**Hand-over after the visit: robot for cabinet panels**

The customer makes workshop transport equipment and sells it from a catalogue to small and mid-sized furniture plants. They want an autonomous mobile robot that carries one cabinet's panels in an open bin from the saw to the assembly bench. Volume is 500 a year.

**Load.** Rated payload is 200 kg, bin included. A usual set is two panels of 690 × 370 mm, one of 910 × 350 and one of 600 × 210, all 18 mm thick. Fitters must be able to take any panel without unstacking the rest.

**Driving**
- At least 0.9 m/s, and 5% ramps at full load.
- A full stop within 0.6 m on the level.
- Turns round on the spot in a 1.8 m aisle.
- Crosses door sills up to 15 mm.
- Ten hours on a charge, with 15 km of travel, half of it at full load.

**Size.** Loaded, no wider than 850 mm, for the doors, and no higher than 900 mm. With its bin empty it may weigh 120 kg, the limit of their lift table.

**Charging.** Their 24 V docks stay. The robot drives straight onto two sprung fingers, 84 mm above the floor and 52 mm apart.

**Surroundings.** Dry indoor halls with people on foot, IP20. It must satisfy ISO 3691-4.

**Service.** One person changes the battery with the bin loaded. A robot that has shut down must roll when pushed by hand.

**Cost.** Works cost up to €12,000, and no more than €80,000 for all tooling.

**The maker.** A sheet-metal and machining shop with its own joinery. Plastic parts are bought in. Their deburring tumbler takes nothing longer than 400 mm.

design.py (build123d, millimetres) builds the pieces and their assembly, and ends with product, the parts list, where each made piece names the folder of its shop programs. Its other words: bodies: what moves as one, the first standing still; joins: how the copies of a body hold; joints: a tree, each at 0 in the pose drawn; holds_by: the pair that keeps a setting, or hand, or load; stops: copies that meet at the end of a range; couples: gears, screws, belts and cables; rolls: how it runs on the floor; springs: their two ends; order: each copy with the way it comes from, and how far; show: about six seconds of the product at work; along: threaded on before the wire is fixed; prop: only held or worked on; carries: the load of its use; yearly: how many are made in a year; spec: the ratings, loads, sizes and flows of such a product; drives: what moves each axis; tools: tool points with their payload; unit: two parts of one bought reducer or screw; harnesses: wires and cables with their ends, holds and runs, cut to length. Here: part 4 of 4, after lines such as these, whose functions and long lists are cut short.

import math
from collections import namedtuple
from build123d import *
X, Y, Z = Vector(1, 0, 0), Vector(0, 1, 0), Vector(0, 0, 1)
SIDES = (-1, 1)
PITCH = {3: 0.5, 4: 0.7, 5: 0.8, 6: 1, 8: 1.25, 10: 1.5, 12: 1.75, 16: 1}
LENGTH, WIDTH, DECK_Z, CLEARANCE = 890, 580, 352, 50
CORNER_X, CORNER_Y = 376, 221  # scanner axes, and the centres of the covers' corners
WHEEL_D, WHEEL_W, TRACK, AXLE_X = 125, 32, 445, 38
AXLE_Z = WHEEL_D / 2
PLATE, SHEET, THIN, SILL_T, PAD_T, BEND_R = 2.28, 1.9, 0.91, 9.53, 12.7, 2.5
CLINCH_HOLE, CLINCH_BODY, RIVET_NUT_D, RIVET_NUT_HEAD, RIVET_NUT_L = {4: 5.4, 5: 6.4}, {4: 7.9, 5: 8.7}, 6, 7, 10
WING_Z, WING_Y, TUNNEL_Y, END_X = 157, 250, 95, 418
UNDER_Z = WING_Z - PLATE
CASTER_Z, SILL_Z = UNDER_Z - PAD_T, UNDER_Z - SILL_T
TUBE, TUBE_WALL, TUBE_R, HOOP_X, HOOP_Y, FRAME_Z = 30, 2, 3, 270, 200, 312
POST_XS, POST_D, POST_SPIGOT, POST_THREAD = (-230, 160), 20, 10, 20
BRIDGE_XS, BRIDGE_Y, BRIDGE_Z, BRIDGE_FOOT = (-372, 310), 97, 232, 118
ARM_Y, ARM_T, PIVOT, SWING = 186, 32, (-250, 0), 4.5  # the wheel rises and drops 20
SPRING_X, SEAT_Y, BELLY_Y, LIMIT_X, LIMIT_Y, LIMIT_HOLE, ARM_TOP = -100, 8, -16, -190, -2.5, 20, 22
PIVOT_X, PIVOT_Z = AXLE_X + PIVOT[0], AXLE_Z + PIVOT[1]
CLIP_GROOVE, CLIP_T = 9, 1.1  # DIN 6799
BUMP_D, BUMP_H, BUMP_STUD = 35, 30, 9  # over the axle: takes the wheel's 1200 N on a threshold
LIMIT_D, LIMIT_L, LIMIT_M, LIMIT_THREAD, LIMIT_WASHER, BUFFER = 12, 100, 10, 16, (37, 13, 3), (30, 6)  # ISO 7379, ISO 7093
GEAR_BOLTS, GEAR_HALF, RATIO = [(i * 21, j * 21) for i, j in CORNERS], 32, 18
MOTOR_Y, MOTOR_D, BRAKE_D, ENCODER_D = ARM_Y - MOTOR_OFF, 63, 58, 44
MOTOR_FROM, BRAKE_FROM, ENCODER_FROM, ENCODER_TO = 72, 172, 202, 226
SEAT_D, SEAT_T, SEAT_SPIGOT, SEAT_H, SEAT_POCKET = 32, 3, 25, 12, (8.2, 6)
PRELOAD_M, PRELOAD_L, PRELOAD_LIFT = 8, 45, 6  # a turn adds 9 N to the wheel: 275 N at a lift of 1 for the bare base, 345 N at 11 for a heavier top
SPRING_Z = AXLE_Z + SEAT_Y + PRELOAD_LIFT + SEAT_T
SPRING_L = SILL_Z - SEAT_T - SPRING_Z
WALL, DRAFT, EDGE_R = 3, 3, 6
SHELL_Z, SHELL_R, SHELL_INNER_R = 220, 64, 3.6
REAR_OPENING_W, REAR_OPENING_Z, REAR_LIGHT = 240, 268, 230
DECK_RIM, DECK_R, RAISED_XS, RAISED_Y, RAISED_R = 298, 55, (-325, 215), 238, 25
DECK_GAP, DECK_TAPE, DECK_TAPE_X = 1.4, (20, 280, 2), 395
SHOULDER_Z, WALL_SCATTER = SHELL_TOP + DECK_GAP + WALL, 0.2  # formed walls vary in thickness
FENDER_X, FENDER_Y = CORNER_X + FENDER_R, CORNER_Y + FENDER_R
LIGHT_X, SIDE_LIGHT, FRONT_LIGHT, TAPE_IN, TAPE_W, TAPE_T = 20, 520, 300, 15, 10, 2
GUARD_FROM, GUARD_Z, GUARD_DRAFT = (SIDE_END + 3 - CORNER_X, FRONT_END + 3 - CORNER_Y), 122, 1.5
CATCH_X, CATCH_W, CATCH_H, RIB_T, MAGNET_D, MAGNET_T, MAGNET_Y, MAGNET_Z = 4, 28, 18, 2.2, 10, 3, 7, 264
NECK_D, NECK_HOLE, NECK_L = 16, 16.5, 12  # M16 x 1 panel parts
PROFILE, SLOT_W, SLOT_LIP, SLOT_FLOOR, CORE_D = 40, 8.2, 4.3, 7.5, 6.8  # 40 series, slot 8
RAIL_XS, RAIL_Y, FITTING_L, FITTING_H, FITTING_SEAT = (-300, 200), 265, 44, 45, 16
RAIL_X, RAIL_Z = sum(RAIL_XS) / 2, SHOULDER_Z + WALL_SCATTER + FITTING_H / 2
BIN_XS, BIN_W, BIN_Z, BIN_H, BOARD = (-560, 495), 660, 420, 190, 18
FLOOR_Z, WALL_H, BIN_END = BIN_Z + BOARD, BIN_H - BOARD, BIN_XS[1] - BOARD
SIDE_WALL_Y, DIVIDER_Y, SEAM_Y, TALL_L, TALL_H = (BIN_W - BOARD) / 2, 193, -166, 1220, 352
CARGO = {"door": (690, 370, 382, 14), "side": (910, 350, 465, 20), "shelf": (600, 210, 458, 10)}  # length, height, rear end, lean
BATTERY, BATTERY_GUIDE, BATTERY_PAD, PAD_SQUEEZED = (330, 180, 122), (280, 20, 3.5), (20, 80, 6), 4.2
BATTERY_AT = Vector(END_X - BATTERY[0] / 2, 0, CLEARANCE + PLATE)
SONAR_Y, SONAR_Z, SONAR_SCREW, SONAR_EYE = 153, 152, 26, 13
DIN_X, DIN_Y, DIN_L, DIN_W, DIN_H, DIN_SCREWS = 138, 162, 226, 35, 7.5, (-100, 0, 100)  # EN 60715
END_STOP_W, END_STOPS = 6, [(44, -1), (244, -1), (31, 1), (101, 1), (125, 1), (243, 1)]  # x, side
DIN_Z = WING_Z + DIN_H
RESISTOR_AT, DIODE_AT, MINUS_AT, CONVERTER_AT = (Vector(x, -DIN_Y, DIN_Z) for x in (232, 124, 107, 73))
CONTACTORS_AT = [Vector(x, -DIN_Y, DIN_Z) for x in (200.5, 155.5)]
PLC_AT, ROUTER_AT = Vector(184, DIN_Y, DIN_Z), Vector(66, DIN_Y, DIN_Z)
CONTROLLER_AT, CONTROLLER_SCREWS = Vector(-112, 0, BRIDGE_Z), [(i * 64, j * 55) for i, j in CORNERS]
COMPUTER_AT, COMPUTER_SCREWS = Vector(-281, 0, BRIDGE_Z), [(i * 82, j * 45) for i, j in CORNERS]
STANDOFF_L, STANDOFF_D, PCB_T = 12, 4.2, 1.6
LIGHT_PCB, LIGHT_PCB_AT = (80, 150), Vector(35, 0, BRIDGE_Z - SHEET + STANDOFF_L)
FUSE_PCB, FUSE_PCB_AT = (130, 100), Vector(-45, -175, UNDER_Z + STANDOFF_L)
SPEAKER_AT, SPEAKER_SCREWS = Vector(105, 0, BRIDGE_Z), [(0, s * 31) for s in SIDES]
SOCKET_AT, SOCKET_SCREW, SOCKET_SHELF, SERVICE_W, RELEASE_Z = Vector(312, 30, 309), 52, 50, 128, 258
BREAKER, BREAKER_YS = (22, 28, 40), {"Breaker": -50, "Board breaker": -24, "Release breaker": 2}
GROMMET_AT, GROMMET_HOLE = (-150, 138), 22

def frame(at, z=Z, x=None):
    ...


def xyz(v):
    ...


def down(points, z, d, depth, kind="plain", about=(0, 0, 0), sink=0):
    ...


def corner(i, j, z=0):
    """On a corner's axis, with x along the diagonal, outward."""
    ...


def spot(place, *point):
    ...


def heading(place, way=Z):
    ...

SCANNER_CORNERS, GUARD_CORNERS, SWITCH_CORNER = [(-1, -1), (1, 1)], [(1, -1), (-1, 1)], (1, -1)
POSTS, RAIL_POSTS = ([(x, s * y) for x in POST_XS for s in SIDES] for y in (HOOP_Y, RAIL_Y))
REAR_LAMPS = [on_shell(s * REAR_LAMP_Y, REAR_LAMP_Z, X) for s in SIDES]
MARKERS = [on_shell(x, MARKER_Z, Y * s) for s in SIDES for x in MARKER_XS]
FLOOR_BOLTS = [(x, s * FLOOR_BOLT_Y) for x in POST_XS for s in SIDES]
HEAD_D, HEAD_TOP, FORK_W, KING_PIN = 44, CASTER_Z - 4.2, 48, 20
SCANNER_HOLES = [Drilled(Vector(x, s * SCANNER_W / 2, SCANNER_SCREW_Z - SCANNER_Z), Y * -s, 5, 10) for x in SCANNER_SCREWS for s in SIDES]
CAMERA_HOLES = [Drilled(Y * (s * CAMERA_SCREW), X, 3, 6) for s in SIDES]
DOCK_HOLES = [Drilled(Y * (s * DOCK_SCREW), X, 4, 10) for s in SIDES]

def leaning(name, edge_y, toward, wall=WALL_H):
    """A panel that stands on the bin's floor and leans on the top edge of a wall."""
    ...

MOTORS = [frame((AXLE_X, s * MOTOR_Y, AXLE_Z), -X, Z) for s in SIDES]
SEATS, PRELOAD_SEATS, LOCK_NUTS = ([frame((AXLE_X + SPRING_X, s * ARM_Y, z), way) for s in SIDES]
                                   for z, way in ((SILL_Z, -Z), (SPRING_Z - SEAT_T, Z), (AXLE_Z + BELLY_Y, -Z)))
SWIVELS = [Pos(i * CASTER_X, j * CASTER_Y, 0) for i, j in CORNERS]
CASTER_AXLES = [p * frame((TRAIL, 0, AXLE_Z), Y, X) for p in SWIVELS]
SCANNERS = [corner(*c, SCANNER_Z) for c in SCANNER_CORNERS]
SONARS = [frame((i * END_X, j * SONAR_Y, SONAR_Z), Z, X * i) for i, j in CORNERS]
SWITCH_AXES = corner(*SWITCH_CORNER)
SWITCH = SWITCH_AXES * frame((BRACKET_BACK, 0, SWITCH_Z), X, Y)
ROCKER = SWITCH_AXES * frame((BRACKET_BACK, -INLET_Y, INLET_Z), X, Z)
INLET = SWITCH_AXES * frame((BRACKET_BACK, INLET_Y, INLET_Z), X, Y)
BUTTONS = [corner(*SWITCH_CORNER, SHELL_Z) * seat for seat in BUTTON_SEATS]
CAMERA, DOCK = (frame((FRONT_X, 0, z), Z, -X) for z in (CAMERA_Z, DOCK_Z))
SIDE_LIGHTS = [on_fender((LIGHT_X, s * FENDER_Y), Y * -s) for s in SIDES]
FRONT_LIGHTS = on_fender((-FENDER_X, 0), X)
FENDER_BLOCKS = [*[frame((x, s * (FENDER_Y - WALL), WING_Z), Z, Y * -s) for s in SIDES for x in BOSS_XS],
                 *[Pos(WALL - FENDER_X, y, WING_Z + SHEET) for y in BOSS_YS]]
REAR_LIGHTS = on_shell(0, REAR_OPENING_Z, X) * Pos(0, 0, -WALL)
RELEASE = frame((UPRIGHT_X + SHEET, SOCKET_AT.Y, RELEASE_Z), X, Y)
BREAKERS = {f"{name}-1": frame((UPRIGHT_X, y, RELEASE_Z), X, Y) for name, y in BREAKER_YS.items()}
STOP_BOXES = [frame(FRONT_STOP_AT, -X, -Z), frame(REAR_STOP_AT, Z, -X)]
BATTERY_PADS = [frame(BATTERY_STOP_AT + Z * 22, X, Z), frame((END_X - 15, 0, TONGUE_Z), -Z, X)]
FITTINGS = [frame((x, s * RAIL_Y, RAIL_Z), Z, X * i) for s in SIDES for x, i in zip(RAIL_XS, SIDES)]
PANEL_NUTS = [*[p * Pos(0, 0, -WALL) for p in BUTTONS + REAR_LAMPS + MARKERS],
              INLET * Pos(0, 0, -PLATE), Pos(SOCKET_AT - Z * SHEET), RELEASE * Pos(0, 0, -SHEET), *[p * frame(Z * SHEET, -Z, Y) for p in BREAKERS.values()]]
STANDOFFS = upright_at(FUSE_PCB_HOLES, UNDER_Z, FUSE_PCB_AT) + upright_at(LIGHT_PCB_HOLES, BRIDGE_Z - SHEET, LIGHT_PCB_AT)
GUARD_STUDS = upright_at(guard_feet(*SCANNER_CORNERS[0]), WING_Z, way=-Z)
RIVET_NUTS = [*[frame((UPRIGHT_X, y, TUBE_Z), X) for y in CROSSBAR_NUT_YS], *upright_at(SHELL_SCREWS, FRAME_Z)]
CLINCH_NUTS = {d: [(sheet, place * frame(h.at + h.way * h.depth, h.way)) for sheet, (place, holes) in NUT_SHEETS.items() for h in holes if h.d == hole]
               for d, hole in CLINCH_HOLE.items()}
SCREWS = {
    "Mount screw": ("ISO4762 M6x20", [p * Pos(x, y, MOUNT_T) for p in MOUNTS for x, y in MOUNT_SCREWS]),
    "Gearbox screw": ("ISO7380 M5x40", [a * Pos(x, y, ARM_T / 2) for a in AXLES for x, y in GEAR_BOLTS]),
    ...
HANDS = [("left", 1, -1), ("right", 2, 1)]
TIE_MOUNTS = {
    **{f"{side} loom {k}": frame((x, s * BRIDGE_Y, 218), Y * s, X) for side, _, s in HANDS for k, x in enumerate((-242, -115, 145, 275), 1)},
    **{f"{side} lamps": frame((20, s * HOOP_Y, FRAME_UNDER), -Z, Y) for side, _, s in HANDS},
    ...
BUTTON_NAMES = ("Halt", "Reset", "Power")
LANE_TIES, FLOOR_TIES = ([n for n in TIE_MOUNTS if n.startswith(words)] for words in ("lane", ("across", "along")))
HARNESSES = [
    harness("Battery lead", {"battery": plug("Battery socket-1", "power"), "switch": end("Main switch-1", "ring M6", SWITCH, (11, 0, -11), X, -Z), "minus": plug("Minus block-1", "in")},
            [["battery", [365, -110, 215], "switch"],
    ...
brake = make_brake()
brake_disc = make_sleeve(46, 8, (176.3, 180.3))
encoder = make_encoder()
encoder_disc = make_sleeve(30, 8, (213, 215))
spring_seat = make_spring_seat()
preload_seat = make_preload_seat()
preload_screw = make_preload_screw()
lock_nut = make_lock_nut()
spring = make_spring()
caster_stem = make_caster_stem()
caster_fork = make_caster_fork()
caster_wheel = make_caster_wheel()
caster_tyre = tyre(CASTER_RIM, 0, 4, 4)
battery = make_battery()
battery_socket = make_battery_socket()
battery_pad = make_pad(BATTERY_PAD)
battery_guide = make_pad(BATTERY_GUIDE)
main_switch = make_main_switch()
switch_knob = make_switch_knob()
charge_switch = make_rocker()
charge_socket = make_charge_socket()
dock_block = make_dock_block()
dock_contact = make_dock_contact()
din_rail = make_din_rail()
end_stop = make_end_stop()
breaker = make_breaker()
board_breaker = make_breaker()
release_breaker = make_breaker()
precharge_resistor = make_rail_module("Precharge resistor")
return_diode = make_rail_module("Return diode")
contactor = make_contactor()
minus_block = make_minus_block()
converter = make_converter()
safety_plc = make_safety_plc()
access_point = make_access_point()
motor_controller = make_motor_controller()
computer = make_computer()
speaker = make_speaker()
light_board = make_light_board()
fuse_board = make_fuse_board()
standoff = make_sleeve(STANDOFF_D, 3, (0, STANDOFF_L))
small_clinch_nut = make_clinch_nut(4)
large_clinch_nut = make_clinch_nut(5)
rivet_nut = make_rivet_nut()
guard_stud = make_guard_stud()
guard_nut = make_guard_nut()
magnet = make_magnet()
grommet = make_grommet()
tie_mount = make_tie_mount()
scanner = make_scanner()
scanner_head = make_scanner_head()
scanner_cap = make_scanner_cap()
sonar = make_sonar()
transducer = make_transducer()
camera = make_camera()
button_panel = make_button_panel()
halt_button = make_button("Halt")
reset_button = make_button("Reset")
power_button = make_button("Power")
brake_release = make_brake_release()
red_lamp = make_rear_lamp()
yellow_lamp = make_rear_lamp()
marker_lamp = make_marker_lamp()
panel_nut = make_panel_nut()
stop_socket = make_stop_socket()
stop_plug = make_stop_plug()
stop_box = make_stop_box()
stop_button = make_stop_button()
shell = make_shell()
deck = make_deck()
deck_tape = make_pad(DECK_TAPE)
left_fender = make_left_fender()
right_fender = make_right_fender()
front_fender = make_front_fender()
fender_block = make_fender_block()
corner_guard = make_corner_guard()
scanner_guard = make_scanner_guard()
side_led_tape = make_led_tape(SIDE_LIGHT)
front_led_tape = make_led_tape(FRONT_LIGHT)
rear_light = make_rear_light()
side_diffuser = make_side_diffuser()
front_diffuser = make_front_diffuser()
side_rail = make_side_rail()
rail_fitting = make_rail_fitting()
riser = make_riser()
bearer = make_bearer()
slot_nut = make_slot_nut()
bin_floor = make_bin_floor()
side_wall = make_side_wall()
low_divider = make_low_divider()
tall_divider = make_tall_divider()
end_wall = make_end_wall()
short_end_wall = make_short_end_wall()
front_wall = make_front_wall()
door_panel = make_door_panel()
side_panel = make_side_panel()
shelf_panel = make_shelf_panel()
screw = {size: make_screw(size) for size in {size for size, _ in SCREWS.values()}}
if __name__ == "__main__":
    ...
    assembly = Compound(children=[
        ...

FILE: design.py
        *[p * brake for p in MOTORS],  # Brake
        *[p * brake_disc for p in MOTORS],  # Brake disc
        *[p * encoder for p in MOTORS],  # Encoder
        *[p * encoder_disc for p in MOTORS],  # Encoder disc
        *[p * spring_seat for p in SEATS],  # Spring seat
        *[p * preload_seat for p in PRELOAD_SEATS],  # Preload seat
        *[p * frame(Z * (SEAT_POCKET[1] - PRELOAD_L), -Z) * preload_screw for p in PRELOAD_SEATS],  # Preload screw
        *[p * lock_nut for p in LOCK_NUTS],  # Lock nut
        *[p * Pos(0, 0, SEAT_T) * spring for p in PRELOAD_SEATS],  # Spring
        *[p * caster_stem for p in SWIVELS],  # Caster stem
        *[p * caster_fork for p in SWIVELS],  # Caster fork
        *[p * caster_wheel for p in CASTER_AXLES],  # Caster wheel
        *[p * caster_tyre for p in CASTER_AXLES],  # Caster tyre
        Pos(BATTERY_AT) * battery,  # Battery-1
        Pos(BATTERY_AT) * battery_socket,  # Battery socket-1
        *[p * battery_pad for p in BATTERY_PADS],  # Battery pad
        *[frame(BATTERY_AT + Vector(0, s * (TUNNEL_Y - PLATE), BATTERY[2] / 2), Y * -s, X) * battery_guide for s in SIDES],  # Battery guide
        SWITCH * main_switch,  # Main switch-1
        SWITCH * switch_knob,  # Switch knob-1
        ROCKER * charge_switch,  # Charge switch-1
        INLET * charge_socket,  # Charge socket-1
        DOCK * dock_block,  # Dock block-1
        *[DOCK * Pos(0, s * 26, 0) * dock_contact for s in SIDES],  # Dock contact
        *[Pos(DIN_X, s * DIN_Y, WING_Z) * din_rail for s in SIDES],  # DIN rail
        *[Pos(x, s * DIN_Y, DIN_Z) * end_stop for x, s in END_STOPS],  # End stop
        BREAKERS["Breaker-1"] * breaker,  # Breaker-1
        BREAKERS["Board breaker-1"] * board_breaker,  # Board breaker-1
        BREAKERS["Release breaker-1"] * release_breaker,  # Release breaker-1
        Pos(RESISTOR_AT) * precharge_resistor,  # Precharge resistor-1
        Pos(DIODE_AT) * return_diode,  # Return diode-1
        *[Pos(at) * contactor for at in CONTACTORS_AT],  # Contactor
        Pos(MINUS_AT) * minus_block,  # Minus block-1
        Pos(CONVERTER_AT) * converter,  # Converter-1
        Pos(PLC_AT) * safety_plc,  # Safety PLC-1
        Pos(ROUTER_AT) * access_point,  # Access point-1
        Pos(CONTROLLER_AT) * motor_controller,  # Motor controller-1
        Pos(COMPUTER_AT) * computer,  # Computer-1
        Pos(SPEAKER_AT) * speaker,  # Speaker-1
        Pos(LIGHT_PCB_AT) * light_board,  # Light board-1
        Pos(FUSE_PCB_AT) * fuse_board,  # Fuse board-1
        *[p * standoff for p in STANDOFFS],  # Standoff
        *[p * small_clinch_nut for _, p in CLINCH_NUTS[4]],  # Small clinch nut
        *[p * large_clinch_nut for _, p in CLINCH_NUTS[5]],  # Large clinch nut
        *[p * rivet_nut for p in RIVET_NUTS],  # Rivet nut
        *[p * guard_stud for p in GUARD_STUDS],  # Guard stud
        *[p * Pos(0, 0, PLATE + WALL) * guard_nut for p in GUARD_STUDS],  # Guard nut
        *[SWITCH_AXES * frame((CATCH_X, s * MAGNET_Y, MAGNET_Z), X) * magnet for s in SIDES],  # Magnet
        *[Pos(GROMMET_AT[0], s * GROMMET_AT[1], WING_Z) * grommet for s in SIDES],  # Grommet
        *[p * tie_mount for p in TIE_MOUNTS.values()],  # Tie mount
        *[p * scanner for p in SCANNERS],  # Scanner
        *[p * scanner_head for p in SCANNERS],  # Scanner head
        *[p * scanner_cap for p in SCANNERS],  # Scanner cap
        *[p * sonar for p in SONARS],  # Sonar
        *[p * frame((8, s * SONAR_EYE, 0), X) * transducer for p in SONARS for s in SIDES],  # Transducer
        CAMERA * camera,  # Camera-1
        corner(*SWITCH_CORNER, SHELL_Z) * button_panel,  # Button panel-1
        BUTTONS[0] * halt_button,  # Halt button-1
        BUTTONS[1] * reset_button,  # Reset button-1
        BUTTONS[2] * power_button,  # Power button-1
        RELEASE * brake_release,  # Brake release-1
        REAR_LAMPS[0] * red_lamp,  # Red lamp-1
        REAR_LAMPS[1] * yellow_lamp,  # Yellow lamp-1
        *[p * marker_lamp for p in MARKERS],  # Marker lamp
        *[p * panel_nut for p in PANEL_NUTS],  # Panel nut
        Pos(SOCKET_AT) * stop_socket,  # Stop socket-1
        Pos(SOCKET_AT) * stop_plug,  # Stop plug-1
        *[p * stop_box for p in STOP_BOXES],  # Stop box
        *[p * stop_button for p in STOP_BOXES],  # Stop button
        Pos(0, 0, SHELL_Z) * shell,  # Shell-1
        Pos(0, 0, DECK_RIM) * deck,  # Deck-1
        *[frame((i * DECK_TAPE_X, 0, SHOULDER_Z - WALL), -Z, X) * deck_tape for i in SIDES],  # Deck tape
        frame(Y * -FENDER_Y, -Y, X) * left_fender,  # Left fender-1
        frame(Y * FENDER_Y, Y, -X) * right_fender,  # Right fender-1
        frame(X * -FENDER_X, -X, -Y) * front_fender,  # Front fender-1
        *[p * fender_block for p in FENDER_BLOCKS],  # Fender block
        *[frame((i * CORNER_X, j * CORNER_Y, GUARD_Z), Z, X * i) * corner_guard for i, j in GUARD_CORNERS],  # Corner guard
        frame((-CORNER_X, -CORNER_Y, GUARD_Z), Z, -X) * scanner_guard,  # Scanner guard-1
        *[p * side_led_tape for p in SIDE_LIGHTS],  # Side LED tape
        FRONT_LIGHTS * front_led_tape,  # Front LED tape-1
        REAR_LIGHTS * rear_light,  # Rear light-1
        *[p * side_diffuser for p in SIDE_LIGHTS],  # Side diffuser
        FRONT_LIGHTS * front_diffuser,  # Front diffuser-1
        *[Pos(RAIL_X, s * RAIL_Y, RAIL_Z) * side_rail for s in SIDES],  # Side rail
        *[p * rail_fitting for p in FITTINGS],  # Rail fitting
        *[Pos(x, y, DECK_Z) * riser for x, y in POSTS],  # Riser
        *[frame((x, 0, BIN_Z - PROFILE / 2), Z, Y) * bearer for x in POST_XS],  # Bearer
        *[frame((x, y, BIN_Z - SLOT_LIP), Z, Y) * slot_nut for x, y in FLOOR_BOLTS],  # Slot nut
        Pos(0, 0, BIN_Z + BOARD / 2) * bin_floor,  # Bin floor-1
        *[frame((0, s * SIDE_WALL_Y, FLOOR_Z), -Y, X) * side_wall for s in SIDES],  # Side wall
        *[frame((0, s * DIVIDER_Y, FLOOR_Z), -Y, X) * low_divider for s in SIDES],  # Low divider
        frame((0, 0, FLOOR_Z), -Y, X) * tall_divider,  # Tall divider-1
        frame((BIN_END + BOARD / 2, 0, FLOOR_Z), X, Y) * end_wall,  # End wall-1
        frame((BIN_END + BOARD / 2, 0, FLOOR_Z), X, Y) * short_end_wall,  # Short end wall-1
        frame((BIN_XS[0] + BOARD / 2, 0, FLOOR_Z), X, Y) * front_wall,  # Front wall-1
        *[p * door_panel for p in (leaning("door", BOARD / 2 - DIVIDER_Y, -1), leaning("door", -BOARD / 2, 1, TALL_H))],  # Door panel
        leaning("side", DIVIDER_Y - BOARD / 2, 1) * side_panel,  # Side panel-1
        leaning("shelf", SIDE_WALL_Y - BOARD / 2, 1) * shelf_panel,  # Shelf panel-1
        *[p * screw[SCREWS["Mount screw"][0]] for p in SCREWS["Mount screw"][1]],  # Mount screw
        *[p * screw[SCREWS["Gearbox screw"][0]] for p in SCREWS["Gearbox screw"][1]],  # Gearbox screw
        *[p * screw[SCREWS["Axle screw"][0]] for p in SCREWS["Axle screw"][1]],  # Axle screw
        *[p * screw[SCREWS["Upper seat screw"][0]] for p in SCREWS["Upper seat screw"][1]],  # Upper seat screw
        *[p * screw[SCREWS["Bridge screw"][0]] for p in SCREWS["Bridge screw"][1]],  # Bridge screw
        *[p * screw[SCREWS["Upright screw"][0]] for p in SCREWS["Upright screw"][1]],  # Upright screw
        *[p * screw[SCREWS["Crossbar screw"][0]] for p in SCREWS["Crossbar screw"][1]],  # Crossbar screw
        *[p * screw[SCREWS["Front plate screw"][0]] for p in SCREWS["Front plate screw"][1]],  # Front plate screw
        *[p * screw[SCREWS["Apron screw"][0]] for p in SCREWS["Apron screw"][1]],  # Apron screw
        *[p * screw[SCREWS["Retainer screw"][0]] for p in SCREWS["Retainer screw"][1]],  # Retainer screw
        *[p * screw[SCREWS["Bracket screw"][0]] for p in SCREWS["Bracket screw"][1]],  # Bracket screw
        *[p * screw[SCREWS["Roll screw"][0]] for p in SCREWS["Roll screw"][1]],  # Roll screw
        *[p * screw[SCREWS["Scanner screw"][0]] for p in SCREWS["Scanner screw"][1]],  # Scanner screw
        *[p * screw[SCREWS["Rail screw"][0]] for p in SCREWS["Rail screw"][1]],  # Rail screw
        *[p * screw[SCREWS["Unit screw"][0]] for p in SCREWS["Unit screw"][1]],  # Unit screw
        *[p * screw[SCREWS["Socket bracket screw"][0]] for p in SCREWS["Socket bracket screw"][1]],  # Socket bracket screw
        *[p * screw[SCREWS["Shield screw"][0]] for p in SCREWS["Shield screw"][1]],  # Shield screw
        *[p * screw[SCREWS["Board screw"][0]] for p in SCREWS["Board screw"][1]],  # Board screw
        *[p * screw[SCREWS["Sonar screw"][0]] for p in SCREWS["Sonar screw"][1]],  # Sonar screw
        *[p * screw[SCREWS["Camera screw"][0]] for p in SCREWS["Camera screw"][1]],  # Camera screw
        *[p * screw[SCREWS["Dock screw"][0]] for p in SCREWS["Dock screw"][1]],  # Dock screw
        *[p * screw[SCREWS["Switch screw"][0]] for p in SCREWS["Switch screw"][1]],  # Switch screw
        *[p * screw[SCREWS["Guard screw"][0]] for p in SCREWS["Guard screw"][1]],  # Guard screw
        *[p * screw[SCREWS["Fender screw"][0]] for p in SCREWS["Fender screw"][1]],  # Fender screw
        *[p * screw[SCREWS["Shell screw"][0]] for p in SCREWS["Shell screw"][1]],  # Shell screw
        *[p * screw[SCREWS["Fitting screw"][0]] for p in SCREWS["Fitting screw"][1]],  # Fitting screw
        *[p * screw[SCREWS["Profile screw"][0]] for p in SCREWS["Profile screw"][1]],  # Profile screw
        *[p * screw[SCREWS["Post screw"][0]] for p in SCREWS["Post screw"][1]],  # Post screw
        *[p * screw[SCREWS["Bearer screw"][0]] for p in SCREWS["Bearer screw"][1]],  # Bearer screw
        *[p * screw[SCREWS["Bin bolt"][0]] for p in SCREWS["Bin bolt"][1]],  # Bin bolt
        *[p * screw[SCREWS["Floor screw"][0]] for p in SCREWS["Floor screw"][1]],  # Floor screw
        *[p * screw[SCREWS["Wall screw"][0]] for p in SCREWS["Wall screw"][1]],  # Wall screw
        *[p * screw[SCREWS["Stop box screw"][0]] for p in SCREWS["Stop box screw"][1]],  # Stop box screw
        *[p * screw[SCREWS["Stop shelf screw"][0]] for p in SCREWS["Stop shelf screw"][1]],  # Stop shelf screw
    ])


def made(material, finish, *names, **more):
    return {n: {"folder": n.lower().replace(" ", "_"), "material": material, "finish": finish, **more} for n in names}


def bought(what, finish, grams, material="ABS", **more):
    return {"bought": what, "finish": finish, "grams": grams, "material": material, **more}


def thread(d, start, end, male=False, pitch=None):
    return {"male": male, "d": d, "pitch": pitch or PITCH[d], "from": xyz(start), "to": xyz(end)}


def tapped(holes):
    return [thread(h.d, h.at, h.at + h.way * h.depth) for h in holes]


def copies(name, first, last=None):
    return [f"{name}-{k}" for k in (range(first, last + 1) if last else range(1, first + 1))]


def put(names, way=Z, travel=60):
    return {"put": [names] if isinstance(names, str) else names, "from": xyz(way), "travel": travel}


def group(name, first, *steps):
    return {"group": name, "steps": [{"put": [first] if isinstance(first, str) else first}, *steps]}


def drive_in(name, first=1, last=None):
    """The steps that put these screws, each along its own axis."""
    size, places = SCREWS[name]
    ways = {}
    for k in range(first, (last or len(places)) + 1):
        ways.setdefault(tuple(xyz(heading(places[k - 1]))), []).append(f"{name}-{k}")
    return [put(names, way, float(size.split("x")[1]) + 2) for way, names in ways.items()]


def with_nut(copy, k):
    way = heading(PANEL_NUTS[k - 1])
    return [put(copy, way, 20), put(f"Panel nut-{k}", -way, 14)]


GREY, BLACK, FRAME_PAINT, WHITE = "#2b333c plastic", "#141516 plastic", "#24272b paint", "#dcd9d3 paint"
GEARMOTOR = "right-angle geared DC motor 24 V 200 W 3000 rpm, bevel planetary gearbox 18:1, spring-applied brake 24 V (held off from 9 V), encoder 1024 lines with two separate channels"
CASTER = "swivel castor 125 x 32, 100 kg, ball bearings, M12 stem with hexagon socket"
SCANNER = "safety laser scanner 270 degrees 24 V 6 W"
SONAR = "twin ultrasonic module 5 V"
PACK = "lithium NMC battery 24 V 40 Ah in a steel box, with 30 A fuse, BMS protection, thermistor and RS-232 port"
ISOLATOR = "battery isolator switch 48 V 100 A"
DOCK_PLATE = "charging contact plate 2-pole 24 V 20 A"
STOP = "emergency stop box, two NC contacts (11-12, 21-22) and two through terminals (X1, X2), 24 V"
NECK = [thread(NECK_D, (0, 0, 0), Z * -NECK_L, True)]
CASTERS = list(enumerate(("front left", "front right", "rear left", "rear right"), 1))
MOTOR_CASE, MOTOR_ROTOR = ("Gearbox", "Motor stator", "Brake", "Encoder"), ("Motor rotor", "Brake disc", "Encoder disc")
ON_RAILS = {"DIN rail-1": ["Precharge resistor-1", "Contactor-1", "Contactor-2", "Return diode-1", "Minus block-1", "Converter-1", *copies("End stop", 2)],
            "DIN rail-2": ["Safety PLC-1", "Access point-1", *copies("End stop", 3, 6)]}
FENDERS = [("Left fender-1", copies("Fender block", 1, 3), "Side LED tape-1", "Side diffuser-1", -Y),
           ("Right fender-1", copies("Fender block", 4, 6), "Side LED tape-2", "Side diffuser-2", Y),
           ("Front fender-1", copies("Fender block", 7, 8), "Front LED tape-1", "Front diffuser-1", -X)]


def of(k, *names):
    return [f"{n}-{k}" for n in names]


def pair(name, k):
    return copies(name, 2 * k - 1, 2 * k)


def frame_piece(at):
    if at.Z > BRIDGE_Z + 1:
        return f"Crossbar-{1 + (at.X > 0)}" if abs(at.Y) < HOOP_Y - TUBE else f"Long tube-{1 + (at.Y > 0)}"
    return "Bridge-1" if at.Z > WING_Z + 1 else "Chassis-1"


TIE_HOSTS = {name: "Button panel-1" if name == "panel" else "Bin floor-1" if name in LANE_TIES + FLOOR_TIES else frame_piece(p.position) for name, p in TIE_MOUNTS.items()}


def tie_steps(*hosts):
    return [put(f"Tie mount-{k}", heading(p), 15) for k, (name, p) in enumerate(TIE_MOUNTS.items(), 1) if TIE_HOSTS[name].startswith(hosts)]


NUTS = [(f"{name} clinch nut-{k}", sheet, place) for name, d in (("Small", 4), ("Large", 5)) for k, (sheet, place) in enumerate(CLINCH_NUTS[d], 1)]


def clinch(sheet):
    ways = {}
    for nut, host, place in NUTS:
        if host == sheet:
            ways.setdefault(tuple(xyz(heading(place))), []).append(nut)
    return [put(nuts, way, 5) for way, nuts in ways.items()]


def drive_unit_steps(side, k, s):
    """The clevis is pinned on at the bench, and bolted up with the spring slack and standing on its seat; the limit screw then draws the arm up against the spring."""
    out = Y * s
    return [
        group(f"{side} wheel", f"Wheel hub-{k}", {"put": [f"Tread-{k}"], "in_place": "poured"}),  # the melt fills the mould round the hub's rib and into its pockets
        group(f"{side} clevis", f"Drive mount-{k}", put(pair("Mount dowel", k), Z, 15)),
        group(f"{side} shaft", f"Axle-{k}", put(of(2 * k - 1, "Outer ring", "Inner ring"), out, 60)),
        group(f"{side} drive", f"Swing arm-{k}", put(f"Bush-{2 * k - 1}", -out, 15), put(f"Bush-{2 * k}", out, 15),
              put(f"@{side} shaft", -out, 70), put(f"Bearing spacer-{k}", out, 50), put(of(2 * k, "Outer ring", "Inner ring"), out, 45),
              put(of(k, "Hub key", "Gear key"), X, 10), put(f"Preload screw-{k}", -Z), put(f"Lock nut-{k}", -Z), put(f"Preload seat-{k}"),
              put(f"@{side} clevis"), put(f"Pivot pin-{k}", out, 70), put(f"Clip-{k}", X, 25),
              put(of(k, *MOTOR_CASE, *MOTOR_ROTOR, "Gear output"), -out, 50), *drive_in("Gearbox screw", 4 * k - 3, 4 * k),
              put(f"@{side} wheel", out, 40), put(f"End washer-{k}", out, 15), *drive_in("Axle screw", k, k), put(f"Spring-{k}", Z, 30)),
        put(f"Bump stop-{k}", -Z), put(f"@{side} drive", -Z, 140), *drive_in("Mount screw", 4 * k - 3, 4 * k),
        group(f"{side} limit", f"Limit screw-{k}", put(f"Limit washer-{k}", Z, 120), put(f"Buffer-{k}", Z, 120)), put(f"@{side} limit", -Z, 130)]


product = {
    "name": "Autonomous mobile robot with panel bin",
    "yearly": 500,
    "pieces": {
        **made("mild steel S235", FRAME_PAINT, "Chassis", "Caster pad", "Sill", "Battery stop", "Leg", "Crossbar", "Long tube", "Load post", "Scanner bracket", "Switch bracket",
               "Fender stay", "Outrigger", "Rail post", "Panel keeper", "Stop bracket", "Deflector", "Scanner stand"),
        **made("galvanised steel DX51D", "zinc steel", "Bridge", "Upright", "Retaining plate", "Front plate", "Socket bracket", "Shield"),
        **made("aluminium 6061-T6", "aluminium", "Drive mount", "Swing arm", "Wheel hub", "Preload seat"),
        **made("aluminium 6061-T6", "#18191b paint", "Rail fitting", "Riser"),
        **made("aluminium 6063-T6", "aluminium", "Side rail", "Bearer"),
        **made("steel C45", "blackened steel", "Axle", "Pivot pin", "Bearing spacer", "End washer"),
        **made("spring steel", "blackened steel", "Spring"),
        **made("acetal (POM)", "white plastic", "Spring seat"),
        **made("TPU", "#2f6ea8 plastic", "Tread"),
        **made("ABS", GREY, "Shell", "Left fender", "Right fender", "Front fender", "Fender block", "Scanner guard"),
        **made("ABS", BLACK, "Deck", "Corner guard", "Button panel"),
        **made("PC", "#1a90f5 plastic", "Side diffuser", "Front diffuser"),
        **made("MDF", WHITE, "Bin floor", "Side wall", "Low divider", "Tall divider", "End wall", "Short end wall", "Front wall"),
        **made("FR4", "green", "Light board", "Fuse board"),
        **{name: {"bought": size} for name, (size, _) in SCREWS.items()},
        **{f"{name.title()} panel": {"bought": f"faced cabinet panel {size[0]} x {size[1]} x {BOARD}", "finish": "#d8d0c4 paint", "material": "MDF", "prop": True}
           for name, size in CARGO.items()},
        "Mount dowel": {"bought": "ISO2338 5x12"},
        "Clip": {"bought": f"DIN6799 {CLIP_GROOVE}"},
        "Outer ring": {"bought": "BEARING 6004"},
        "Inner ring": {"bought": "BEARING 6004"},
        "Standoff": {"bought": f"STANDOFF M3x{STANDOFF_L}"},
        "Charge switch": bought("rocker switch 30 x 22, 24 V 20 A", "red plastic", 16, "PA6"),
        "Hub key": bought("parallel key DIN 6885 A 6x6x20", "steel", 5, "steel C45"),
        "Gear key": bought("parallel key DIN 6885 A 5x5x20", "steel", 4, "steel C45"),
        "Bush": bought("flanged plain bush 12x14x12, sintered bronze", "bronze", 5, "sintered bronze"),
        "Small clinch nut": {"bought": "CLINCH M4"},
        "Large clinch nut": {"bought": "CLINCH M5"},
        "Guard stud": {"bought": "STUD M4x12"},
        "Guard nut": {"bought": "ISO10511 M4"},
        "Preload screw": {"bought": f"ISO4026 M{PRELOAD_M}x{PRELOAD_L}"},
        "Lock nut": {"bought": f"ISO4035 M{PRELOAD_M}"},
        "Magnet": {"bought": f"MAGNET {MAGNET_D}x{MAGNET_T}"},
        "Rivet nut": bought("blind rivet nut M4, small countersunk head", "zinc steel", 1, "steel", threads=[thread(4, Z * -4, Z * -RIVET_NUT_L)]),
        "End stop": bought("snap-on end stop for top-hat rail", "light grey plastic", 7, "PA6"),
        "Bump stop": bought(f"rubber buffer {BUMP_D} x {BUMP_H}, 70 Shore, with M8 stud", "black rubber", 62, "rubber", threads=[thread(8, (0, 0, 0), Z * -BUMP_STUD, True)]),
        "Buffer": bought(f"rubber buffer ring {BUFFER[0]} x {LIMIT_D} x {BUFFER[1]}, 90 Shore", "black rubber", 4, "rubber"),
        "Limit screw": bought(f"shoulder screw ISO 7379 {LIMIT_D} x M{LIMIT_M} x {LIMIT_L}", "blackened steel", 114, "steel",
                              threads=[thread(LIMIT_M, (0, 0, 0), Z * -LIMIT_THREAD, True)]),
        "Limit washer": bought("large washer ISO 7093 M12", "zinc steel", 22, "steel"),
        "Battery pad": bought("self-adhesive EPDM sponge pad {} x {} x {}".format(*BATTERY_PAD), "black rubber", 2, "foam"),

        "Battery guide": bought("self-adhesive felt strip {} x {} x {}".format(*BATTERY_GUIDE), "black rubber", 4, "felt"),
        "Deck tape": bought("self-adhesive foam tape {} x {} x {}".format(*DECK_TAPE), "black rubber", 2, "foam"),
        "Grommet": bought("rubber grommet for a 22 hole", "black rubber", 3, "rubber"),
        "Tie mount": bought("self-adhesive cable tie mount 16 x 16", "white plastic", 1, "PA6"),
        "Panel nut": bought("panel nut M16x1", "nickel", 3, "brass C360", threads=[thread(NECK_D, (0, 0, 0), Z * -3)]),
        "Slot nut": bought("slot nut 8 M8", "zinc steel", 11, "steel", threads=[thread(8, Z * 2, Z * -6.5)]),
        "DIN rail": bought(f"top-hat rail EN 60715 35x7.5, {DIN_L} long", "zinc steel", 75, "steel"),
        "Gearbox": bought(GEARMOTOR, "aluminium", 1250, "aluminium", threads=tapped(down(GEAR_BOLTS, -ARM_T / 2, 5, 12))),
        "Gear output": bought(GEARMOTOR, "steel", 260, "steel"),
        "Motor stator": bought(GEARMOTOR, "black paint", 950, "steel"),
        "Motor rotor": bought(GEARMOTOR, "copper", 560, "steel"),
        "Brake": bought(GEARMOTOR, "zinc steel", 380, "steel"),
        "Brake disc": bought(GEARMOTOR, "blackened steel", 40, "steel"),
        "Encoder": bought(GEARMOTOR, BLACK, 50),
        "Encoder disc": bought(GEARMOTOR, "steel", 5, "steel"),
        "Caster stem": bought(CASTER, "zinc steel", 110, "steel", threads=[thread(12, Z * CASTER_Z, Z * (UNDER_Z - 0.5), True)]),
        "Caster fork": bought(CASTER, "#2c3036 plastic", 420, "PA6-GF30"),
        "Caster wheel": bought(CASTER, "#202328 plastic", 290, "PA6"),
        "Caster tyre": bought(CASTER, "#68686a plastic", 130, "TPU"),
        "Battery": bought(PACK, "stainless steel", 9600, "steel"),
        "Battery socket": bought(PACK, "#1f5fc0 plastic", 40, "PC"),
        "Main switch": bought(ISOLATOR, BLACK, 130, "PA6-GF30"),
        "Switch knob": bought(ISOLATOR, "#c0281e plastic", 30, "PA6-GF30"),
        "Charge socket": bought("charging socket 2-pole 24 V 16 A, M16, with a separate break contact that the plug opens", BLACK, 20, threads=NECK),
        "Dock block": bought(DOCK_PLATE, BLACK, 90, "PA6-GF30", threads=tapped(DOCK_HOLES)),
        "Dock contact": bought(DOCK_PLATE, "copper", 20, "copper"),
        **{name: bought(f"push-button DC circuit breaker {amps} A, M16, twin line clamps", BLACK, 50, threads=[thread(NECK_D, (0, 0, 0), Z * NECK_L, True)])
           for name, amps in zip(BREAKER_YS, (25, 16, 2))},
        "Precharge resistor": bought("wirewound resistor module 22 ohm, for pulses of 50 J, for top-hat rail", "light grey plastic", 70),
        "Return diode": bought("diode module, two 100 V 40 A diodes in series, twin anode clamps, for top-hat rail", "light grey plastic", 100),
        "Contactor": bought("DC contactor 32 A, low-consumption coil 24 V 2.4 W with suppressor, mirror contact and 6 A make contact", "#8d9297 plastic", 290),
        "Minus block": bought("distribution terminal block 6 mm2 41 A", "#2a5db0 plastic", 40),
        "Converter": bought("DC converter 24 V to 12 V 60 W", "#5c6066 plastic", 220),
        "Safety PLC": bought("safety PLC with speed monitor and Ethernet gateway 24 V 10 W", "#f2c500 plastic", 680),
        "Access point": bought("dual-band wireless access point 24 V 5 W", "#d5d7d9 plastic", 200),
        "Motor controller": bought("two-channel DC motor controller 24 V 2 x 30 A", "#18191b paint", 480, "aluminium"),
        "Computer": bought("fanless embedded computer 12 V 25 W, three RS-232/422 ports", "aluminium", 1250, "aluminium"),
        "Speaker": bought("loudspeaker 50 ohm 0.5 W", BLACK, 50),
        "Scanner": bought(SCANNER, "#f2c500 paint", 750, "aluminium", threads=tapped(SCANNER_HOLES)),
        "Scanner head": bought(SCANNER, "#0c0c0e plastic", 250, "PC"),
        "Scanner cap": bought(SCANNER, "black paint", 200, "aluminium"),
        "Sonar": bought(SONAR, BLACK, 22),
        "Transducer": bought(SONAR, "aluminium", 3, "aluminium"),
        "Camera": bought("stereo depth camera USB 5 V 2 W", "aluminium", 75, "aluminium", threads=tapped(CAMERA_HOLES)),
        "Halt button": bought("push button M16 24 V, red", "#e01e2e plastic", 12, threads=NECK),
        "Reset button": bought("push button M16 24 V, black", "#3a3a40 plastic", 12, threads=NECK),
        "Power button": bought("push button M16 24 V, steel, two contacts", "stainless steel", 12, threads=NECK),
        "Brake release": bought("selector switch M16 24 V 2 A, two contacts", BLACK, 16, threads=NECK),
        "Red lamp": bought("panel signal light, red LED 12 V 1 W, M16", "#ff1f45 plastic", 18, "PC", threads=NECK),
        "Yellow lamp": bought("panel signal light, yellow LED 12 V 1 W, M16", "#eef56a plastic", 18, "PC", threads=NECK),
        "Marker lamp": bought("panel marker light, white LED 12 V 0.5 W, M16", "#b9b9b2 plastic", 12, "PC", threads=NECK),
        "Side LED tape": bought(f"RGB LED tape 12 V 3 W, {SIDE_LIGHT} long", "white plastic", 12),
        "Front LED tape": bought(f"RGB LED tape 12 V 2 W, {FRONT_LIGHT} long", "white plastic", 7),
        "Rear light": bought(f"RGB LED strip 12 V 2 W in an opal sleeve, {REAR_LIGHT} long", "#1a90f5 plastic", 20, "PC"),
        "Stop socket": bought("M12 panel socket 4-pole", "nickel", 20, "brass C360", threads=[*NECK, thread(12, Z * 11, Z * 2, pitch=1)]),
        "Stop plug": bought("M12 angled plug 4-pole", BLACK, 18, threads=[thread(12, Z * 11, Z * 3, True, 1)]),
        "Stop box": bought(STOP, "#f2c500 plastic", 170, "PC"),
        "Stop button": bought(STOP, "#c0281e plastic", 30, "PC"),
    },
    "bodies": {
        "frame": ["Chassis-1"],
        **{f"{side} arm": [*of(k, "Swing arm", "Preload seat", "Preload screw", "Lock nut", *MOTOR_CASE), *pair("Bush", k), *pair("Outer ring", k),
                           *copies("Gearbox screw", 4 * k - 3, 4 * k)] for side, k, s in HANDS},
        **{f"{side} wheel": [*of(k, "Axle", "Bearing spacer", "Hub key", "Gear key", "Wheel hub", "Tread", "End washer", "Axle screw", "Gear output"),
                             *pair("Inner ring", k)] for side, k, s in HANDS},
        **{f"{side} rotor": of(k, *MOTOR_ROTOR) for side, k, s in HANDS},
        **{f"{name} fork": of(k, "Caster fork") for k, name in CASTERS},
        **{f"{name} caster": of(k, "Caster wheel", "Caster tyre") for k, name in CASTERS},
    },
    "joins": [
        # MIG fillet and butt welds
        *[[c, "Chassis-1", "weld"] for c in [*copies("Caster pad", 4), *copies("Sill", 2), *copies("Leg", 4), *copies("Deflector", 2), *copies("Scanner stand", 2), "Battery stop-1"]],
        *[[f"Sill-{k}", f"Caster pad-{n}", "weld"] for k in (1, 2) for n in (k, k + 2)],
        *[[leg, f"Crossbar-{k}", "weld"] for k in (1, 2) for leg in pair("Leg", k)],
        *[[f"Long tube-{k}", c, "weld"] for k in (1, 2) for c in [*copies("Crossbar", 2), f"Load post-{k}", f"Load post-{k + 2}"]],
        *[[f"Outrigger-{n}", c, "weld"] for k in (1, 2) for n in (k, k + 2) for c in (f"Long tube-{k}", f"Rail post-{n}")],
        *[[c, f"Sill-{k}", "weld"] for k in (1, 2) for c in (*pair("Fender stay", k), f"Deflector-{k}")], ["Panel keeper-1", "Switch bracket-1", "weld"],
        *[[c, f"{host}-{k}", "press"] for k in (1, 2) for name, host in (("Bush", "Swing arm"), ("Inner ring", "Axle"), ("Mount dowel", "Drive mount"))
          for c in pair(name, k)],
        *[[f"Tread-{k}", f"Wheel hub-{k}", "overmould"] for k in (1, 2)], *[[f"Buffer-{k}", f"Limit screw-{k}", "press"] for k in (1, 2)],
        *[[c, "Chassis-1", "press"] for c in copies("Standoff", 4)], *[[c, "Bridge-1", "press"] for c in copies("Standoff", 5, 8)],
        *[[nut, sheet, "press"] for nut, sheet, _ in NUTS], *[[c, "Chassis-1", "press"] for c in copies("Guard stud", 2)],
        *[[f"Rivet nut-{k}", frame_piece(p.position), "crimp"] for k, p in enumerate(RIVET_NUTS, 1)],
        *[join for c in copies("Magnet", 2) for join in ([c, "Button panel-1", "glue"], [c, "Switch bracket-1", "magnet"])],
        # threadlocker on the threads that turn
        *[[f"Axle screw-{k}", f"Axle-{k}", "glue"] for k in (1, 2)],
        *[[f"Caster stem-{k}", f"Caster pad-{k}", "glue"] for k, _ in CASTERS],
        *[[c, rail, "snap"] for rail, units in ON_RAILS.items() for c in units],
        *[[f"Tie mount-{k}", host, "glue"] for k, host in enumerate(TIE_HOSTS.values(), 1)],
        *[[c, "Deck-1", "glue"] for c in copies("Deck tape", 2)], ["Rear light-1", "Shell-1", "glue"],
        ["Battery pad-1", "Battery stop-1", "glue"], ["Battery pad-2", "Retaining plate-1", "glue"], *[[c, "Chassis-1", "glue"] for c in copies("Battery guide", 2)],
        ["Charge switch-1", "Switch bracket-1", "snap"],
        # blocks and diffusers are bonded with methacrylate; the LED tape is self-adhesive
        *[[c, fender, "glue"] for fender, blocks, tape, cover, _ in FENDERS for c in (*blocks, tape, cover)],
        *[[panel, c, "rests"] for panel, wall in (("Door panel-1", "Low divider-1"), ("Door panel-2", "Tall divider-1"), ("Side panel-1", "Low divider-2"),
                                                  ("Shelf panel-1", "Side wall-2")) for c in ("Bin floor-1", wall)],
    ],
    "joints": [
        *[j for side, k, s in HANDS for j in (
            {"name": f"{side} suspension", "type": "hinge", "on": "frame", "moves": f"{side} arm", "at": [PIVOT_X, s * ARM_Y, PIVOT_Z], "axis": [0, -1, 0],
             "range": [-SWING, SWING], "holds_by": "load"},  # the spring presses the wheel on the floor, over bumps and into dips
            {"name": f"{side} drive", "type": "hinge", "on": f"{side} arm", "moves": f"{side} wheel", "at": [AXLE_X, s * TRACK / 2, AXLE_Z], "axis": [0, -1, 0]},
            {"name": f"{side} motor", "type": "hinge", "on": f"{side} arm", "moves": f"{side} rotor", "at": [AXLE_X - MOTOR_FROM, s * MOTOR_Y, AXLE_Z], "axis": [s, 0, 0]})],
        *[j for k, name in CASTERS for j in (
            {"name": f"{name} swivel", "type": "hinge", "on": "frame", "moves": f"{name} fork", "at": xyz(spot(SWIVELS[k - 1], 0, 0, HEAD_TOP)), "axis": [0, 0, 1]},
            {"name": f"{name} axle", "type": "hinge", "on": f"{name} fork", "moves": f"{name} caster", "at": xyz(CASTER_AXLES[k - 1].position), "axis": [0, -1, 0]})],
    ],
    "stops": [{"joint": f"{side} suspension", "at": i * SWING, "between": [f"Swing arm-{k}", c]} for side, k, s in HANDS for i, c in zip(SIDES, of(k, "Buffer", "Bump stop"))],
    "couples": [{"follows": f"{side} motor", "drive": f"{side} drive", "ratio": RATIO, "between": of(k, "Motor rotor", "Gear output"), "unit": True} for side, k, s in HANDS],
    "springs": [{"copy": f"Spring-{k}", "from": ["frame", [AXLE_X + SPRING_X, s * ARM_Y, SPRING_Z + SPRING_L]], "to": [f"{side} arm", [AXLE_X + SPRING_X, s * ARM_Y, SPRING_Z]]}
                for side, k, s in HANDS],
    # 0.64 N m x 18 x 0.85; 3000 rpm / 18 gives 1.1 m/s. 270 kg on 5% ask 5.8 N m of each wheel, and 9.2 at 0.4 m/s2
    # Grip at friction 0.6: braking or reversing takes a quarter of its force off the wheel's 310 N, which leaves 162 N, or 10.1 N m;
    # with 2% of rolling drag 270 kg stop from 1.1 m/s in 0.43 m. With the bin empty, such a stop pitches with 58 N m, and 94 hold the rear casters down.
    "drives": [{"joint": f"{side} drive", "by": of(k, "Motor stator", "Motor rotor"), "rated": 9.7, "peak": 19, "speed": 1000, "brake": True} for side, k, s in HANDS],
    # it also steers and turns on the spot, by the difference of its wheels' speeds
    "rolls": {"along": [-1, 0, 0], "wheels": [*[[f"{side} drive", f"Tread-{k}"] for side, k, s in HANDS], *[[f"{name} axle", f"Caster tyre-{k}"] for k, name in CASTERS]]},
    # the rated 200 kg includes the bin's 32 kg; all of it is put on the bin's floor
    "tools": [{"on": "Bin floor-1", "at": [sum(POST_XS) / 2, 0, FLOOR_Z], "payload_kg": 200}],
    "carries": [{"on": ["Bin floor-1"], "newtons": 1960}],
    "harnesses": HARNESSES,
    "order": [
        {"put": ["Chassis-1"]}, *clinch("Chassis-1"), put(copies("Standoff", 4), -Z, 20), put(copies("Guard stud", 2), Z, 20),
        put(copies("Caster pad", 4), -Z), put(copies("Sill", 2), -Z), put(copies("Fender stay", 4), -Z), put(copies("Deflector", 2), -Z, 140), put("Battery stop-1", Z, 120),
        put(copies("Scanner stand", 2)), put(copies("Leg", 4)), put(copies("Crossbar", 2)), put(copies("Long tube", 2)), put(copies("Load post", 4)),
        *[put([f"Outrigger-{k}", f"Outrigger-{k + 2}"], Y * s) for _, k, s in HANDS], put(copies("Rail post", 4)),
        put(copies("Rivet nut", 4), X, 15), put(copies("Rivet nut", 5, 8), Z, 15), put(copies("Grommet", 2), Z, 15),
        put("Battery pad-1", X), *[put(f"Battery guide-{k}", Y * -s, 20) for _, k, s in HANDS],
        put(copies("Corner guard", 2)), *drive_in("Guard screw"), put("Scanner guard-1", -Z), put(copies("Guard nut", 2), -Z, 15),
        put(copies("Spring seat", 2), -Z), *drive_in("Upper seat screw"),
        *[put(of(k, "Caster stem", "Caster fork", "Caster wheel", "Caster tyre"), -Z) for k, _ in CASTERS],
        *[step for hand in HANDS for step in drive_unit_steps(*hand)],
        *[step for k, p in enumerate(SCANNERS, 1) for step in (group(f"cradle {k}", f"Scanner bracket-{k}", *clinch(f"Scanner bracket-{k}")), put(f"@cradle {k}", heading(p, X)))],
        *drive_in("Roll screw"),
        group("bridge", "Bridge-1", *clinch("Bridge-1"), put(copies("Standoff", 5, 8), -Z, 20), *tie_steps("Bridge")),
        {"put": ["@bridge"], "path": [[0, 0, 25], [800, 0, 0]]}, *drive_in("Bridge screw"),
        *tie_steps("Chassis", "Crossbar", "Long tube"),
        put(copies("Upright", 2), X), *drive_in("Upright screw"), *drive_in("Crossbar screw"),
        put(copies("DIN rail", 2), Z, 170), *drive_in("Rail screw"),
        *[{"put": [unit], "path": [[0, 0, 8], [0, s * 150, 0]]} for units, s in zip(ON_RAILS.values(), SIDES) for unit in units],
        put("Fuse board-1", -Y, 140), put("Light board-1", Z, 100), *drive_in("Board screw"),
        put(["Motor controller-1", "Speaker-1"], Z, 100), put("Computer-1", -X, 200), *drive_in("Unit screw"),
        group("socket", "Socket bracket-1", *with_nut("Stop socket-1", 11), *with_nut("Brake release-1", 12),
              *[step for k, c in enumerate(BREAKERS, 13) for step in with_nut(c, k)]),
        put("@socket", X, 80), *drive_in("Socket bracket screw"),
        group("switches", "Switch bracket-1", put("Panel keeper-1"), *clinch("Switch bracket-1"),
              {"put": ["Main switch-1", "Switch knob-1"], "path": [xyz(heading(SWITCH) * 13), [0, 0, -6], xyz(heading(SWITCH) * 70)]}, *drive_in("Switch screw"),
              put("Charge switch-1", heading(ROCKER), 25), *with_nut("Charge socket-1", 10)),
        put("@switches", Z, 170), *drive_in("Bracket screw"),
        group("front", "Front plate-1", *clinch("Front plate-1"), put("Camera-1", -X), *drive_in("Camera screw"), put(["Dock block-1", *copies("Dock contact", 2)], -X), *drive_in("Dock screw")),
        put("@front", Z, 130), *drive_in("Front plate screw"), *drive_in("Apron screw"),
        *[put([f"Sonar-{k}", *pair("Transducer", k)], heading(p, X), 20) for k, p in enumerate(SONARS, 1)], *drive_in("Sonar screw"),
        *[put(of(k, "Scanner", "Scanner head", "Scanner cap"), heading(p, X), 80) for k, p in enumerate(SCANNERS, 1)], *drive_in("Scanner screw"),
        put(["Battery-1", "Battery socket-1"], X, 350), group("retainer", "Retaining plate-1", put("Battery pad-2", -X, 30)),
        {"put": ["@retainer"], "path": [[0, 0, 4], [60, 0, 0]]}, *drive_in("Retainer screw"),
        *[step for fender, blocks, tape, cover, way in FENDERS for step in (
            group(fender[:-2], fender, put(blocks, -way), put(tape, Z, 10), put(cover, Z, 15)), put(f"@{fender[:-2]}", way, 80))],
        *drive_in("Fender screw"),
        group("shell", "Shell-1", *[step for k, c in enumerate(["Red lamp-1", "Yellow lamp-1", *copies("Marker lamp", 4)], 4) for step in with_nut(c, k)],
              put("Rear light-1", -X, 20)),
        put("@shell", Z, 150), *drive_in("Shell screw"), put("Shield-1", Z, 100), *drive_in("Shield screw"),
        group("buttons", "Button panel-1", put(copies("Magnet", 2), -heading(SWITCH), 50), *tie_steps("Button panel"),
              *[step for k, name in enumerate(BUTTON_NAMES, 1) for step in with_nut(f"{name} button-1", k)]),
        put("@buttons", heading(SWITCH), 90),
        *[group(f"rail {k}", f"Side rail-{k}", put(f"Rail fitting-{2 * k - 1}", -X), put(f"Rail fitting-{2 * k}", X), *drive_in("Profile screw", 2 * k - 1, 2 * k)) for k in (1, 2)],
        group("deck", "Deck-1", put("@rail 1"), put("@rail 2"), *drive_in("Fitting screw"), put(copies("Deck tape", 2), -Z, 30)),
        put("@deck", Z, 80), *drive_in("Post screw"), put(copies("Riser", 4)), put(copies("Bearer", 2)),
        put(["Slot nut-1", "Slot nut-3"], -Y, 200), put(["Slot nut-2", "Slot nut-4"], Y, 200), *drive_in("Bearer screw"),
        group("bin", "Bin floor-1", put(copies("Side wall", 2)), put("Front wall-1", -X), put([*copies("Low divider", 2), "Tall divider-1"], Z, 200),
              put(["End wall-1", "Short end wall-1"], X), *drive_in("Floor screw"), *drive_in("Wall screw"), *tie_steps("Bin floor")),
        put("@bin"), *drive_in("Bin bolt"), group("stop shelf", "Stop bracket-1", *clinch("Stop bracket-1")), put("@stop shelf", Y),
        put(of(1, "Stop box", "Stop button"), -X), *drive_in("Stop box screw"), put(of(2, "Stop box", "Stop button")), *drive_in("Stop shelf screw"),
        put("Stop plug-1", Z, 20),
        put(["Door panel-1", "Side panel-1", "Shelf panel-1"], Z, 400), put("Door panel-2", Z, 400),
    ],
    "show": [
        {"light": True, "seconds": 0.5},
        {"move": {"roll": 900}, "seconds": 2},
        {"move": {"roll": 1000, "left suspension": SWING, "right suspension": SWING}, "seconds": 0.5},
        {"move": {"roll": 1100, "left suspension": 0, "right suspension": 0}, "seconds": 0.5},
        {"move": {"roll": 980, **{f"{name} swivel": 180 for _, name in CASTERS}}, "seconds": 1.2},
        {"move": {"roll": 560}, "seconds": 1.5},
    ],
    # Ten hours with 15 km, half of them at full load: the electronics take 69 W throughout; motors (59 W), coils and brakes (10 W) run for 3.8 h.
    # That is 950 Wh of the 1036 that seven cells in series hold.
    "spec": {"grams": 97000, "volts": 24, "ip": 20, "run_hours": 10},
}
